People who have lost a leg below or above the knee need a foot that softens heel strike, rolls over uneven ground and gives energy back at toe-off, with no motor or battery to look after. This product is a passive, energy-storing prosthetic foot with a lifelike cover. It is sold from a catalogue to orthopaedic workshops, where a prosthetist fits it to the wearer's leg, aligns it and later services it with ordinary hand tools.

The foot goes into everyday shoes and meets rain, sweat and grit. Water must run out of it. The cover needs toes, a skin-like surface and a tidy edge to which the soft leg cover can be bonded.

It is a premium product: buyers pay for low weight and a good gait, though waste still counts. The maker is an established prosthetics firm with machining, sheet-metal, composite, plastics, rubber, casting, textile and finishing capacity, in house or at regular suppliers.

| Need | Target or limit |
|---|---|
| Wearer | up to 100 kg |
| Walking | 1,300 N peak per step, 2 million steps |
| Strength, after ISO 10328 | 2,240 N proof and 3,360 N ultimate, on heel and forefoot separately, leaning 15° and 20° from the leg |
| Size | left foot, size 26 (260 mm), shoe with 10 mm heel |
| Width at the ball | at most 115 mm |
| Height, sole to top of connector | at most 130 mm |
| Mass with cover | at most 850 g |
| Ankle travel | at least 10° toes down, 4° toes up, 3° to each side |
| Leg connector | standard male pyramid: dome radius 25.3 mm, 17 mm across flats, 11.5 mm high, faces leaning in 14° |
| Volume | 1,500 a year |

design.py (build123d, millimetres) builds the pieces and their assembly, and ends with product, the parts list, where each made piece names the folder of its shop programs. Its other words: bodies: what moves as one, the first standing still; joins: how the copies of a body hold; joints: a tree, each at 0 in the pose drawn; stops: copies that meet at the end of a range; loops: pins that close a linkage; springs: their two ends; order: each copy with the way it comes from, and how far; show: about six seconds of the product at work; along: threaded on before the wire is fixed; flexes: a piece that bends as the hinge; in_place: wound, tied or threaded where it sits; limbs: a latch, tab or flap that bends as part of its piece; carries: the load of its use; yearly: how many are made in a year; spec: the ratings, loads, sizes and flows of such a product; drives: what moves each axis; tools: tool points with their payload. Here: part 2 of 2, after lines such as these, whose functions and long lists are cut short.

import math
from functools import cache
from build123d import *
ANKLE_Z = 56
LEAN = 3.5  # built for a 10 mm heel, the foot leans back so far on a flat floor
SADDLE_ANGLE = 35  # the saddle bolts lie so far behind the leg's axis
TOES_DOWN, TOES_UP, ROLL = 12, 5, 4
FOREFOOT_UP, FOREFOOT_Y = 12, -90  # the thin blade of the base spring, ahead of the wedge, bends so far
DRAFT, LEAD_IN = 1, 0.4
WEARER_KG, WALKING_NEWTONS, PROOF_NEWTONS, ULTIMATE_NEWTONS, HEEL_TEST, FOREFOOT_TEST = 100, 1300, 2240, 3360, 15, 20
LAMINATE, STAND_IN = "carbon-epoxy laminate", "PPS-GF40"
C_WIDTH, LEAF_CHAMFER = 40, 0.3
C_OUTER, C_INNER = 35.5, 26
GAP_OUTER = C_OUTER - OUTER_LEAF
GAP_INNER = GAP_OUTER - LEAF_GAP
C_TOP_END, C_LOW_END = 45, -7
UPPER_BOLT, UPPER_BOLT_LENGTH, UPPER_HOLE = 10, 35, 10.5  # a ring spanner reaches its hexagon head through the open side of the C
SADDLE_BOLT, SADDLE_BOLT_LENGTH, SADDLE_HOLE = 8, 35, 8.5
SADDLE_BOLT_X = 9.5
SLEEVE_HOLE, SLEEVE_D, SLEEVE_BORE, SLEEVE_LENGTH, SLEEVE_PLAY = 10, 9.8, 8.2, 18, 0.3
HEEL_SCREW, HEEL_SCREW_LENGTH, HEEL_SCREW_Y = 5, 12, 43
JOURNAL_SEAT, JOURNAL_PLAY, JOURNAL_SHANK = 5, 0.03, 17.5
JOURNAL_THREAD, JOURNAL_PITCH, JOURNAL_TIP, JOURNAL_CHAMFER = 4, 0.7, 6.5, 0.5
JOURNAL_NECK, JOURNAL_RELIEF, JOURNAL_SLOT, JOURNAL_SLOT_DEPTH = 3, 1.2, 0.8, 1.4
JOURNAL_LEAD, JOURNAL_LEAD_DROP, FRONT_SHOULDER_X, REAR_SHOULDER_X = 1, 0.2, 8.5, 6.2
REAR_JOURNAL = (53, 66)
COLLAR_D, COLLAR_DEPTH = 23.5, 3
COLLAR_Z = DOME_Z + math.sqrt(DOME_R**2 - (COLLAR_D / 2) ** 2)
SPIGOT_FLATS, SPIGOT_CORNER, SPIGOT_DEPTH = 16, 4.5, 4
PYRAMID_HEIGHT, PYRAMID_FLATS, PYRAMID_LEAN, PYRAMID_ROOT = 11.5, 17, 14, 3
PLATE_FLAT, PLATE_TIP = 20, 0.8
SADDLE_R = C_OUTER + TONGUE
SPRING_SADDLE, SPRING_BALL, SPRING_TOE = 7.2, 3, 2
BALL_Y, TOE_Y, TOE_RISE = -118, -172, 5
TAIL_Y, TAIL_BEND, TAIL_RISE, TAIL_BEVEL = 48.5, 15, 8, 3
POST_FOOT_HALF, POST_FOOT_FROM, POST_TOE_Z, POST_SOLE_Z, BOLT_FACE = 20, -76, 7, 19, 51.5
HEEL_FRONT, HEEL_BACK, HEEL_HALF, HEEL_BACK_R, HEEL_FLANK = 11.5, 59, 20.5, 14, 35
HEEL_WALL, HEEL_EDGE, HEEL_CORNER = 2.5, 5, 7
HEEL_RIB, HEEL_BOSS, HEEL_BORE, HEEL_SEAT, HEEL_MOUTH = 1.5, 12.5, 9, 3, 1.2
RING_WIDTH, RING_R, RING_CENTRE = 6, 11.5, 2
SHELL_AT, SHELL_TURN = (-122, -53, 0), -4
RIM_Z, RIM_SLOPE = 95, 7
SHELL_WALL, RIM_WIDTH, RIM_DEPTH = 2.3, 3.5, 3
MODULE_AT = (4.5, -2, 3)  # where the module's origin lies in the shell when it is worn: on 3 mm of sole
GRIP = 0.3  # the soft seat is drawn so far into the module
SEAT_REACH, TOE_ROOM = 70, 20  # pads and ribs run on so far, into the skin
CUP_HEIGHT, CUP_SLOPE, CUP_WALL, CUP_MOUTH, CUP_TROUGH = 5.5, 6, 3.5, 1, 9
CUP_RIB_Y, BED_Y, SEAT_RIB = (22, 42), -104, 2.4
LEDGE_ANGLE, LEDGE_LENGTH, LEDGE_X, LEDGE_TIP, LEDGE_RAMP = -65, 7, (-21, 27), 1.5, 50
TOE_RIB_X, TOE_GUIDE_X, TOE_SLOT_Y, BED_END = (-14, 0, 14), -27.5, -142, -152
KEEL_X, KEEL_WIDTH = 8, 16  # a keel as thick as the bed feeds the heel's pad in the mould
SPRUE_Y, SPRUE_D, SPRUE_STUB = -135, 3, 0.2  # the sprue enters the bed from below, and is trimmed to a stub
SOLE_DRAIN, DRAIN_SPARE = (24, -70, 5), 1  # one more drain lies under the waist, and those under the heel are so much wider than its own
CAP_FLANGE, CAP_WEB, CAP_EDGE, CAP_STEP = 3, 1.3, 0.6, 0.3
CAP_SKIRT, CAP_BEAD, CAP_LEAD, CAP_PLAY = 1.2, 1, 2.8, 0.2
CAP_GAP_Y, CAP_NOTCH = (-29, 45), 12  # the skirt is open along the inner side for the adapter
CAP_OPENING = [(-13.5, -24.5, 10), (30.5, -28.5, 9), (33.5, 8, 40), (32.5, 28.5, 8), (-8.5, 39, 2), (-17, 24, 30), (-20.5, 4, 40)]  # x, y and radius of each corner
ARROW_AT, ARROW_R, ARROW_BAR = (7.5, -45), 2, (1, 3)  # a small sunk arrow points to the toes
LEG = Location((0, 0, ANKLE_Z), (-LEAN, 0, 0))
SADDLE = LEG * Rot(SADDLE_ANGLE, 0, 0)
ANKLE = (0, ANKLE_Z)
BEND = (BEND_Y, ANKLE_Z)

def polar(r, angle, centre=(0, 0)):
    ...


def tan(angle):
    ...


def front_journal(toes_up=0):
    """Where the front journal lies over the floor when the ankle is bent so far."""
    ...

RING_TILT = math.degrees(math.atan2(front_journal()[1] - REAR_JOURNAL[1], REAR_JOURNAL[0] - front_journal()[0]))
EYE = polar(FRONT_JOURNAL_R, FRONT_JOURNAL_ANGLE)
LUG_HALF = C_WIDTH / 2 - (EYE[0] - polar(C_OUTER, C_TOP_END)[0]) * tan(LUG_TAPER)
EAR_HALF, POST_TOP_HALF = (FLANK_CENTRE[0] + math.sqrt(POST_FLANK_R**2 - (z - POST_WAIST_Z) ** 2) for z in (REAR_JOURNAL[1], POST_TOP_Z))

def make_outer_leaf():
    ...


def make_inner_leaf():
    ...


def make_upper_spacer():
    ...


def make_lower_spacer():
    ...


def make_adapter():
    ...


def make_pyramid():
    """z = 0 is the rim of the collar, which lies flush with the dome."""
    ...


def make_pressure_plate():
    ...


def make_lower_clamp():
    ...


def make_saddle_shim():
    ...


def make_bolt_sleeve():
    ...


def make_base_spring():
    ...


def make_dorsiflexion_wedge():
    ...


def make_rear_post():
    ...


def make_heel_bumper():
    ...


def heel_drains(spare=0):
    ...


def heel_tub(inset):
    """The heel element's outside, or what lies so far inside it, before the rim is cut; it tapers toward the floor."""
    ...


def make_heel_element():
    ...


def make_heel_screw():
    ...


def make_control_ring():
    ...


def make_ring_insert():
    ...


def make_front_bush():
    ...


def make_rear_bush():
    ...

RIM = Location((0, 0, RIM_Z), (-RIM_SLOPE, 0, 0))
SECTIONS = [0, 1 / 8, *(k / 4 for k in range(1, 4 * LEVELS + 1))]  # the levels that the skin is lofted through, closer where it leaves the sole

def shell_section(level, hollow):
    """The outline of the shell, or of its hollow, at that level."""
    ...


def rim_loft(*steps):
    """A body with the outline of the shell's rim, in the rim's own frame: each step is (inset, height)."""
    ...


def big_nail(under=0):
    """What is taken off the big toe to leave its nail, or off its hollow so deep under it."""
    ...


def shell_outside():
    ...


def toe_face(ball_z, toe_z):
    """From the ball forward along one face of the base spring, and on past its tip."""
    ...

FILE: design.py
def heel_cup():
    """A collar round the heel element, on a pad and tied to the skin by two ribs; it rises toward the back."""
    brim = Plane((0, HEEL_FRONT - CUP_WALL, CUP_HEIGHT), z_dir=(0, *polar(1, 90 + CUP_SLOPE)))
    with BuildPart() as cup:
        with Locations((0, 0, -HEEL_EDGE)):
            add(heel_tub(-CUP_WALL))
        with Locations(*[(0, y, 0) for y in CUP_RIB_Y]):
            Box(2 * SEAT_REACH, SEAT_RIB, 2 * POST_SOLE_Z)
        split(bisect_by=brim, keep=Keep.BOTTOM)
        with Locations(brim.offset(-CUP_TROUGH)):
            Box(2 * SEAT_REACH, 2 * SEAT_REACH, POST_SOLE_Z, align=(Align.CENTER, Align.CENTER, Align.MAX))
        with Locations((0, 0, -GRIP)):
            add(heel_tub(GRIP), mode=Mode.SUBTRACT)
        chamfer(cup.faces().filter_by(brim).sort_by(Axis.Z)[-1].inner_wires()[0].edges(), CUP_MOUTH)
    return cup.part


def saddle_ledges():
    with BuildPart() as ledges:
        with BuildSketch(Plane((0, *polar(SADDLE_R + GRIP, LEDGE_ANGLE, ANKLE)), x_dir=(1, 0, 0), z_dir=(0, *polar(1, LEDGE_ANGLE - 90)))):
            for x in LEDGE_X:
                Polygon((x, 0), (2 * x, 0), (2 * x, LEDGE_TIP + abs(x) * tan(LEDGE_RAMP)), (x, LEDGE_TIP), align=None)
        extrude(amount=LEDGE_LENGTH / 2, both=True)
    return ledges.part


def toe_slot():
    """The bed under the ball and its keel, the ribs that hold the toe from below and above, and one that guides its inner edge."""
    floor, tip, roof = -MODULE_AT[2], TOE_Y - TOE_ROOM, 30
    with BuildPart() as slot:
        with BuildSketch(Plane.YZ, mode=Mode.PRIVATE) as bed:
            with BuildLine():
                add(toe_face(0, TOE_RISE))
                Polyline((BALL_Y, 0), (BED_Y, 0), (BED_Y - 4 * floor, floor), (tip, floor), (tip, TOE_RISE))
            make_face()
        extrude(bed.sketch, amount=SEAT_REACH, both=True)
        split(bisect_by=Plane((0, BED_END, 0), z_dir=(0, 1, -1)))
        with Locations((KEEL_X, BALL_Y, floor)):
            Box(KEEL_WIDTH, HEEL_FRONT - CUP_WALL / 2 - BALL_Y, -floor, align=(Align.CENTER, Align.MIN, Align.MIN))
        with BuildSketch(Plane.YZ, mode=Mode.PRIVATE) as guide:
            Polygon((TOE_SLOT_Y, floor), (TOE_SLOT_Y, SPRING_BALL), (BALL_Y, roof), (tip, roof), (tip, floor), align=None)
        with BuildSketch(Plane.YZ, mode=Mode.PRIVATE) as rib:
            with BuildLine():
                add(toe_face(SPRING_BALL - GRIP, TOE_RISE + SPRING_TOE - GRIP))
                Polyline((BALL_Y, SPRING_BALL - GRIP), (BALL_Y, roof), (tip, roof), (tip, TOE_RISE + SPRING_TOE - GRIP))
            make_face()
            add(guide.sketch_local, mode=Mode.INTERSECT)
        for x, side in [(TOE_GUIDE_X, guide), *[(x, side) for x in TOE_RIB_X for side in (bed, rib)]]:
            extrude(Pos(x, 0, 0) * side.sketch, amount=SEAT_RIB / 2, both=True)
    return slot.part


@cache
def shell_hollow():
    """The room for the spring module, and the mouth, whose lip holds the cap."""
    with BuildPart() as part:
        add(Solid.make_loft([shell_section(level, True) for level in SECTIONS]))
        add(big_nail(SHELL_WALL), mode=Mode.SUBTRACT)  # the wall stays whole under the big toe's nail
        split(bisect_by=Plane(RIM).offset(-RIM_DEPTH), keep=Keep.BOTTOM)
        with Locations(RIM):
            add(rim_loft((RIM_WIDTH, -RIM_DEPTH), (RIM_WIDTH, 1)))
        with Locations(MODULE_AT):
            add([heel_cup(), saddle_ledges(), toe_slot()], mode=Mode.SUBTRACT)
    return part.part


def sole_drains():
    with BuildPart() as drains:
        with BuildSketch(Plane(MODULE_AT).offset(1)):
            add(heel_drains(DRAIN_SPARE))
            with Locations(SOLE_DRAIN[:2]):
                Circle(SOLE_DRAIN[2] / 2)
        extrude(amount=MODULE_AT[2] + 2, dir=(0, 0, -1), taper=-DRAFT)
    return drains.part


SPRUE = (MODULE_AT[0] + KEEL_X, SPRUE_Y, 0)


def make_foot_shell():
    with BuildPart() as part:
        add(shell_outside())
        with Locations(SPRUE):
            Cylinder(SPRUE_D / 2, 2 * SPRUE_STUB)
        add(shell_hollow(), mode=Mode.SUBTRACT)
        add(sole_drains(), mode=Mode.SUBTRACT)
    return part.part


def cap_opening():
    with BuildSketch() as opening:
        Polygon(*[corner[:2] for corner in CAP_OPENING], align=None)
        for x, y, r in CAP_OPENING:
            fillet(opening.vertices().sort_by_distance((x, y, 0))[0], r)
    return opening.sketch


def cap_notch():
    with BuildPart() as notch:
        with BuildSketch():
            with Locations((MODULE_AT[0], REAR_JOURNAL[0])):
                Rectangle(CAP_NOTCH, 2 * RING_R)
        extrude(amount=2 * (RIM_DEPTH + CAP_LEAD), dir=(0, 0, -1), taper=-2 * DRAFT)
    return notch.part


def make_connection_cap():
    """z = 0 is the face that lies on the shell's rim."""
    skirt, bead = RIM_WIDTH + CAP_PLAY, -RIM_DEPTH - CAP_PLAY
    tip = bead - CAP_LEAD
    with BuildPart() as part:
        add(rim_loft((0, 0), (0.1, CAP_FLANGE - CAP_EDGE), (CAP_EDGE, CAP_FLANGE)))
        add(rim_loft((skirt + 0.15, tip), (skirt - CAP_BEAD, bead - 1), (skirt - CAP_BEAD, bead - 0.3), (skirt + 0.1, bead), (skirt, 0)))
        add(rim_loft((skirt + CAP_SKIRT - 0.15, tip), (skirt + CAP_SKIRT, CAP_FLANGE - CAP_WEB)), mode=Mode.SUBTRACT)
        extrude(cap_opening(), amount=2 * CAP_FLANGE, both=True, mode=Mode.SUBTRACT)
        with BuildSketch(Plane.YZ):
            flare = -tip * tan(2 * DRAFT)
            Polygon((CAP_GAP_Y[0], 0), (CAP_GAP_Y[0] - flare, 2 * tip), (CAP_GAP_Y[1] + flare, 2 * tip), (CAP_GAP_Y[1], 0), align=None)
        extrude(amount=-C_WIDTH, mode=Mode.SUBTRACT)
        add(cap_notch(), mode=Mode.SUBTRACT)
        with BuildSketch(Plane.XY.offset(CAP_FLANGE)):
            with Locations(ARROW_AT):
                RegularPolygon(ARROW_R, 3, rotation=-90)
                Rectangle(*ARROW_BAR, align=(Align.CENTER, Align.MIN))
        extrude(amount=CAP_STEP, both=True, mode=Mode.SUBTRACT)
    return part.part


def hexagon_bolt(d, length, flats, head):
    with BuildPart() as part:
        with BuildSketch():
            RegularPolygon(flats / 2, 6, major_radius=False)
        extrude(amount=head)
        Cylinder(d / 2, length, align=(Align.CENTER, Align.CENTER, Align.MAX))
        chamfer(part.edges().sort_by(Axis.Z)[0], 0.6)
    return part.part


def make_upper_bolt():
    return hexagon_bolt(UPPER_BOLT, UPPER_BOLT_LENGTH, 16, 6.4)


def make_saddle_bolt():
    return hexagon_bolt(SADDLE_BOLT, SADDLE_BOLT_LENGTH, 13, 5.3)


def journal():
    """z = 0 is the shoulder, and the threaded tip points to +z."""
    r, neck, thread = (JOURNAL_SEAT - JOURNAL_PLAY) / 2, JOURNAL_NECK / 2, JOURNAL_THREAD / 2
    with BuildPart() as part:
        with BuildSketch(Plane.XZ):
            Polygon((0, -JOURNAL_SHANK), (r, -JOURNAL_SHANK), (r, -JOURNAL_LEAD), (r - JOURNAL_LEAD_DROP, 0), (neck, 0), (neck, JOURNAL_RELIEF), (thread, JOURNAL_RELIEF),
                    (thread, JOURNAL_TIP - JOURNAL_CHAMFER), (thread - JOURNAL_CHAMFER, JOURNAL_TIP), (0, JOURNAL_TIP), align=None)
        revolve(axis=Axis.Z)
        with BuildSketch(Plane.XY.offset(-JOURNAL_SHANK)):
            Rectangle(JOURNAL_SLOT, 2 * JOURNAL_SEAT)
        extrude(amount=JOURNAL_SLOT_DEPTH, mode=Mode.SUBTRACT)
    return part.part


def make_front_journal():
    return journal()


def make_rear_journal():
    return journal()


RING = Location((0, *REAR_JOURNAL), (-RING_TILT, 0, 0))
SHELL = Location(SHELL_AT, (0, 0, SHELL_TURN))

if __name__ == "__main__":
    saddle_bolt, bolt_sleeve = make_saddle_bolt(), make_bolt_sleeve()
    assembly = Compound(children=[
        Location() * make_base_spring(),  # Base spring-1
        Location() * make_dorsiflexion_wedge(),  # Dorsiflexion wedge-1
        LEG * make_outer_leaf(),  # Outer leaf-1
        LEG * make_inner_leaf(),  # Inner leaf-1
        LEG * make_upper_spacer(),  # Upper spacer-1
        LEG * make_lower_spacer(),  # Lower spacer-1
        LEG * make_adapter(),  # Adapter-1
        LEG * Pos(0, 0, COLLAR_Z) * make_pyramid(),  # Pyramid-1
        LEG * make_pressure_plate(),  # Pressure plate-1
        LEG * Location((0, 0, PLATE_FLAT), (180, 0, 0)) * make_upper_bolt(),  # Upper bolt-1
        SADDLE * make_lower_clamp(),  # Lower clamp-1
        Location() * make_saddle_shim(),  # Saddle shim-1
        *[SADDLE * Location((x, 0, -BOLT_FACE), (180, 0, 0)) * saddle_bolt for x in (-SADDLE_BOLT_X, SADDLE_BOLT_X)],  # Saddle bolt
        *[SADDLE * Location((x, 0, -C_INNER - SLEEVE_PLAY), (180, 0, 0)) * bolt_sleeve for x in (-SADDLE_BOLT_X, SADDLE_BOLT_X)],  # Bolt sleeve
        Location() * make_rear_post(),  # Rear post-1
        Location() * make_heel_bumper(),  # Heel bumper-1
        Location() * make_heel_element(),  # Heel element-1
        Location((0, HEEL_SCREW_Y, POST_SOLE_Z - HEEL_SEAT), (180, 0, 0)) * make_heel_screw(),  # Heel screw-1
        RING * make_control_ring(),  # Control ring-1
        RING * make_ring_insert(),  # Ring insert-1
        Location((FRONT_SHOULDER_X, *front_journal()), (0, 90, 0)) * make_front_journal(),  # Front journal-1
        Location((REAR_SHOULDER_X, *REAR_JOURNAL), (0, 90, 0)) * make_rear_journal(),  # Rear journal-1
        Location((0, *front_journal()), (0, 90, 0)) * make_front_bush(),  # Front bush-1
        Location((0, *REAR_JOURNAL), (0, 90, 0)) * make_rear_bush(),  # Rear bush-1
        SHELL * make_foot_shell(),  # Foot shell-1
        SHELL * RIM * make_connection_cap(),  # Connection cap-1
    ])

SKIN, CARBON, ZINC_FLAKE = "#a8764b plastic", "#141414 plastic", "black zinc flake"
FRONT_JOURNAL = (0, *front_journal())
BOLT_WAY = (0, *polar(1, SADDLE_ANGLE - LEAN - 90))
LEG_WAY = (0, *polar(1, 90 - LEAN))
LEG_DOWN = tuple(-v for v in LEG_WAY)
SIDE, INWARD = (1, 0, 0), (-1, 0, 0)


def journal_thread(start, end, male=False):
    return {"male": male, "d": JOURNAL_THREAD, "pitch": JOURNAL_PITCH, "from": start, "to": end}


def leaf_spring(copy, r):
    """A leaf of the C-spring works from its lower end in the saddle to its upper end under the adapter."""
    return {"copy": copy, "from": ["foot", (0, *polar(r, C_LOW_END - LEAN, ANKLE))], "to": ["shank", (0, *polar(r, C_TOP_END - LEAN, ANKLE))]}


def proof_load(y, lean):
    """The proof load on the heel or the forefoot alone: its line meets the floor at y, and leans so far toward the heel from the leg."""
    way = polar(1, lean - LEAN - 90)
    return {"on": "Pyramid-1", "newtons": PROOF_NEWTONS, "way": (0, *way), "at": (0, *polar(-ANKLE_Z - COLLAR_Z, lean - LEAN - 90, (y, 0)))}


JOURNAL_PIECE = {"folder": "journal", "material": "stainless steel 420", "finish": "stainless steel", "threads": [journal_thread((0, 0, JOURNAL_RELIEF), (0, 0, JOURNAL_TIP), male=True)]}

product = {
    "name": "Carbon prosthetic foot with C-spring and cosmetic shell",
    "yearly": 1500,
    "pieces": {
        # The base spring and both leaves are released in carbon-epoxy, each with its plies, its true-size tool and its cure, and the ratings hold for that.
        "Base spring": {"folder": "base_spring", "released_in": LAMINATE, "material": STAND_IN, "finish": CARBON},
        "Outer leaf": {"folder": "outer_leaf", "released_in": LAMINATE, "material": STAND_IN, "finish": CARBON},
        "Inner leaf": {"folder": "inner_leaf", "released_in": LAMINATE, "material": STAND_IN, "finish": CARBON},
        # The control ring is hardened to 40 HRC and pulls 0.8 to 1.2 kN at each step
        "Control ring": {"folder": "control_ring", "material": "stainless steel 420", "finish": "blackened steel"},
        # The spacers are of a post-forming cotton-phenolic with graphite, which runs dry on the leaves
        "Upper spacer": {"folder": "upper_spacer", "material": "phenolic laminate", "finish": "#70747a plastic"},
        "Lower spacer": {"folder": "lower_spacer", "material": "phenolic laminate", "finish": "#70747a plastic"},
        "Saddle shim": {"folder": "saddle_shim", "material": "aluminium 5052-H32", "finish": "black anodised"},
        "Ring insert": {"folder": "ring_insert", "material": "acetal (POM)", "finish": "#2b2b2b plastic"},
        "Front bush": {"folder": "front_bush", "material": "phosphor bronze", "finish": "bronze"},
        "Rear bush": {"folder": "rear_bush", "material": "phosphor bronze", "finish": "bronze"},
        "Adapter": {"folder": "adapter", "material": "aluminium 7075-T6", "finish": "grey anodised", "threads": [journal_thread((FRONT_SHOULDER_X, *EYE), (LUG_HALF, *EYE))]},
        "Pyramid": {"folder": "pyramid", "material": "stainless steel 420", "finish": "polished stainless steel",
                    "threads": [{"male": False, "d": UPPER_BOLT, "pitch": 1.5, "from": (0, 0, -COLLAR_DEPTH - SPIGOT_DEPTH), "to": (0, 0, PYRAMID_HEIGHT)}]},
        "Pressure plate": {"folder": "pressure_plate", "material": "aluminium 7075-T6", "finish": "grey anodised"},
        "Lower clamp": {"folder": "lower_clamp", "material": "aluminium 7075-T6", "finish": "grey anodised"},
        "Rear post": {"folder": "rear_post", "material": "aluminium 7075-T6", "finish": "black anodised", "threads": [journal_thread((REAR_SHOULDER_X, *REAR_JOURNAL), (EAR_HALF, *REAR_JOURNAL))]},
        "Front journal": JOURNAL_PIECE,
        "Rear journal": JOURNAL_PIECE,
        "Dorsiflexion wedge": {"folder": "dorsiflexion_wedge", "material": "rubber", "finish": "#1c1c1e plastic"},
        "Heel bumper": {"folder": "heel_bumper", "material": "rubber", "finish": "black rubber"},
        "Heel element": {"folder": "heel_element", "material": "PA6-GF30", "finish": "#1c1c1e plastic"},
        "Foot shell": {"folder": "foot_shell", "material": "TPU", "finish": SKIN},
        "Connection cap": {"folder": "connection_cap", "material": "PP", "finish": "#a87555 plastic"},

        # The bolts are of class 10.9. All screws are set with thread locker: the M10 at 40 N m, the M8 at 25, the M5 at 1.5, the journals at 0.6.
        # Bolts and sleeves go into the laminate wet with polysulphide sealant, which also seals the bolts' heads
        "Upper bolt": {"bought": f"ISO4017 M{UPPER_BOLT}x{UPPER_BOLT_LENGTH}", "finish": "zinc steel"},
        "Saddle bolt": {"bought": f"ISO4017 M{SADDLE_BOLT}x{SADDLE_BOLT_LENGTH}", "finish": ZINC_FLAKE},
        "Heel screw": {"bought": f"ISO4762 M{HEEL_SCREW}x{HEEL_SCREW_LENGTH}", "finish": ZINC_FLAKE},
        "Bolt sleeve": {"bought": f"nylon insulating sleeve {SLEEVE_BORE} x {SLEEVE_D} x {SLEEVE_LENGTH}", "material": "PA6", "finish": "white plastic", "grams": 0.5},
    },
    "bodies": {
        "foot": ["Base spring-1"],
        "C-spring": ["Outer leaf-1"],
        "shank": ["Adapter-1", "Pyramid-1", "Upper spacer-1", "Inner leaf-1", "Pressure plate-1", "Upper bolt-1", "Front journal-1", "Front bush-1"],
        "ring": ["Control ring-1", "Ring insert-1", "Rear bush-1"],
    },
    "joins": [
        ["Ring insert-1", "Control ring-1", "press"],
        ["Rear bush-1", "Ring insert-1", "press"],
        ["Dorsiflexion wedge-1", "Saddle shim-1", "overmould"],
        ["Heel bumper-1", "Rear post-1", "snap"],
        ["Connection cap-1", "Foot shell-1", "snap"],
    ],
    "joints": [
        {"name": "roll", "type": "hinge", "on": "C-spring", "moves": "shank", "at": (0, 0, FRONT_JOURNAL[2]), "axis": (0, 1, 0), "range": [-ROLL, ROLL], "flexes": "Outer leaf-1"},
        {"name": "ankle", "type": "hinge", "on": "foot", "moves": "C-spring", "at": (0, *BEND), "axis": INWARD, "range": [-TOES_UP, TOES_DOWN], "flexes": "Outer leaf-1"},
        {"name": "ring", "type": "hinge", "on": "foot", "moves": "ring", "at": (0, *REAR_JOURNAL), "axis": SIDE},
    ],
    # The base spring bends all along its forefoot
    "limbs": [{"name": "forefoot", "of": "Base spring-1", "box": [[-60, TOE_Y - 5, -5], [60, FOREFOOT_Y, 20]], "at": (0, FOREFOOT_Y, SPRING_BALL), "axis": INWARD, "range": [0, FOREFOOT_UP]}],
    "springs": [leaf_spring("Outer leaf-1", (GAP_OUTER + C_OUTER) / 2), leaf_spring("Inner leaf-1", (C_INNER + GAP_INNER) / 2)],
    "loops": [{"between": ["ring", "shank"], "type": "slot", "at": FRONT_JOURNAL, "axis": SIDE, "along": (0, *polar(1, -RING_TILT))}],
    # Toes up the ring comes taut on its liner. Toes down the heel bumper takes over from the C: 7 degrees at each step, 9 at proof load and 11 at the ultimate
    "stops": [{"joint": "ankle", "at": -TOES_UP, "between": ["Front bush-1", "Ring insert-1"]}, {"joint": "ankle", "at": TOES_DOWN, "between": ["Adapter-1", "Heel bumper-1"]}],
    # The foot is passive: the wearer's weight drives it, and it has no motors, cables or boards.
    "drives": [],
    "tools": [{"on": "Pyramid-1", "at": (0, *polar(COLLAR_Z + PYRAMID_HEIGHT, 90 - LEAN, ANKLE)), "payload_kg": WEARER_KG}],
    "carries": [{"on": ["Pyramid-1"], "newtons": 10 * WEARER_KG}],
    "order": [
        {"put": ["Base spring-1"]},
        {"group": "wedge", "steps": [{"put": ["Saddle shim-1"]}, {"put": ["Dorsiflexion wedge-1"], "in_place": "poured"}]},
        {"put": ["@wedge"], "from": (0, 0, 1), "travel": 40},
        {"group": "ankle", "steps": [
            {"put": ["Outer leaf-1"]},
            {"put": ["Upper spacer-1", "Lower spacer-1"], "from": SIDE, "travel": 45},
            # Pinched by 1 across its opening (100 N), the inner leaf goes in dry with 0.15 of play all round, and springs out onto the spacers
            {"put": ["Inner leaf-1"], "from": SIDE, "travel": 45},
            {"put": ["Adapter-1"], "from": SIDE, "travel": 45},
            {"put": ["Pyramid-1"], "from": LEG_WAY, "travel": 15},
            {"group": "upper clamp", "steps": [{"put": ["Pressure plate-1"]}, {"put": ["Upper bolt-1"], "from": LEG_DOWN, "travel": 40}]},
            {"put": ["@upper clamp"], "path": [[31 * v for v in LEG_DOWN], (45, 0, 0)]},
        ]},
        {"put": ["@ankle"], "from": (0, 0, 1), "travel": 50},
        {"put": ["Bolt sleeve-1", "Bolt sleeve-2"], "from": BOLT_WAY, "travel": 25},
        {"put": ["Lower clamp-1"], "from": SIDE, "travel": 45},
        {"group": "control ring", "steps": [
            {"put": ["Control ring-1"]},
            {"put": ["Ring insert-1"], "from": SIDE, "travel": 10},
            {"put": ["Rear bush-1", "Front bush-1"], "from": SIDE, "travel": 10},
        ]},
        {"put": ["@control ring"], "from": (0, 1, 0), "travel": 40},
        {"put": ["Front journal-1"], "from": INWARD, "travel": 40},
        {"group": "post", "steps": [{"put": ["Rear post-1"]}, {"put": ["Heel bumper-1"], "from": (0, -1, 0), "travel": 15}]},
        {"put": ["@post"], "from": (0, *polar(1, TAIL_RISE)), "travel": 50},
        {"put": ["Saddle bolt-1", "Saddle bolt-2"], "from": BOLT_WAY, "travel": 40},
        {"put": ["Rear journal-1"], "from": INWARD, "travel": 30},
        {"put": ["Heel element-1"], "from": (0, 0, -1), "travel": 25},
        {"put": ["Heel screw-1"], "from": (0, 0, -1), "travel": 35},
        {"put": ["Foot shell-1"], "from": INWARD, "travel": 50},
        {"put": ["Connection cap-1"], "from": (0, *polar(1, 90 - RIM_SLOPE)), "travel": 15},
    ],
    "show": [
        {"move": {"ankle": TOES_DOWN}, "seconds": 1},
        {"move": {"ankle": 0}, "seconds": 0.8},
        {"move": {"roll": ROLL}, "seconds": 0.5},
        {"move": {"roll": -ROLL}, "seconds": 0.8},
        {"move": {"roll": 0}, "seconds": 0.4},
        {"move": {"ankle": -TOES_UP}, "seconds": 0.7},
        {"move": {"forefoot": FOREFOOT_UP}, "seconds": 1},
        {"move": {"ankle": 0, "forefoot": 0}, "seconds": 0.8},
    ],
    "spec": {
        "grams": 695,
        "loads": [{"on": "Pyramid-1", "newtons": WALKING_NEWTONS, "way": LEG_DOWN}, proof_load(HEEL_SCREW_Y, HEEL_TEST), proof_load(BALL_Y, -FOREFOOT_TEST)],
    },
}
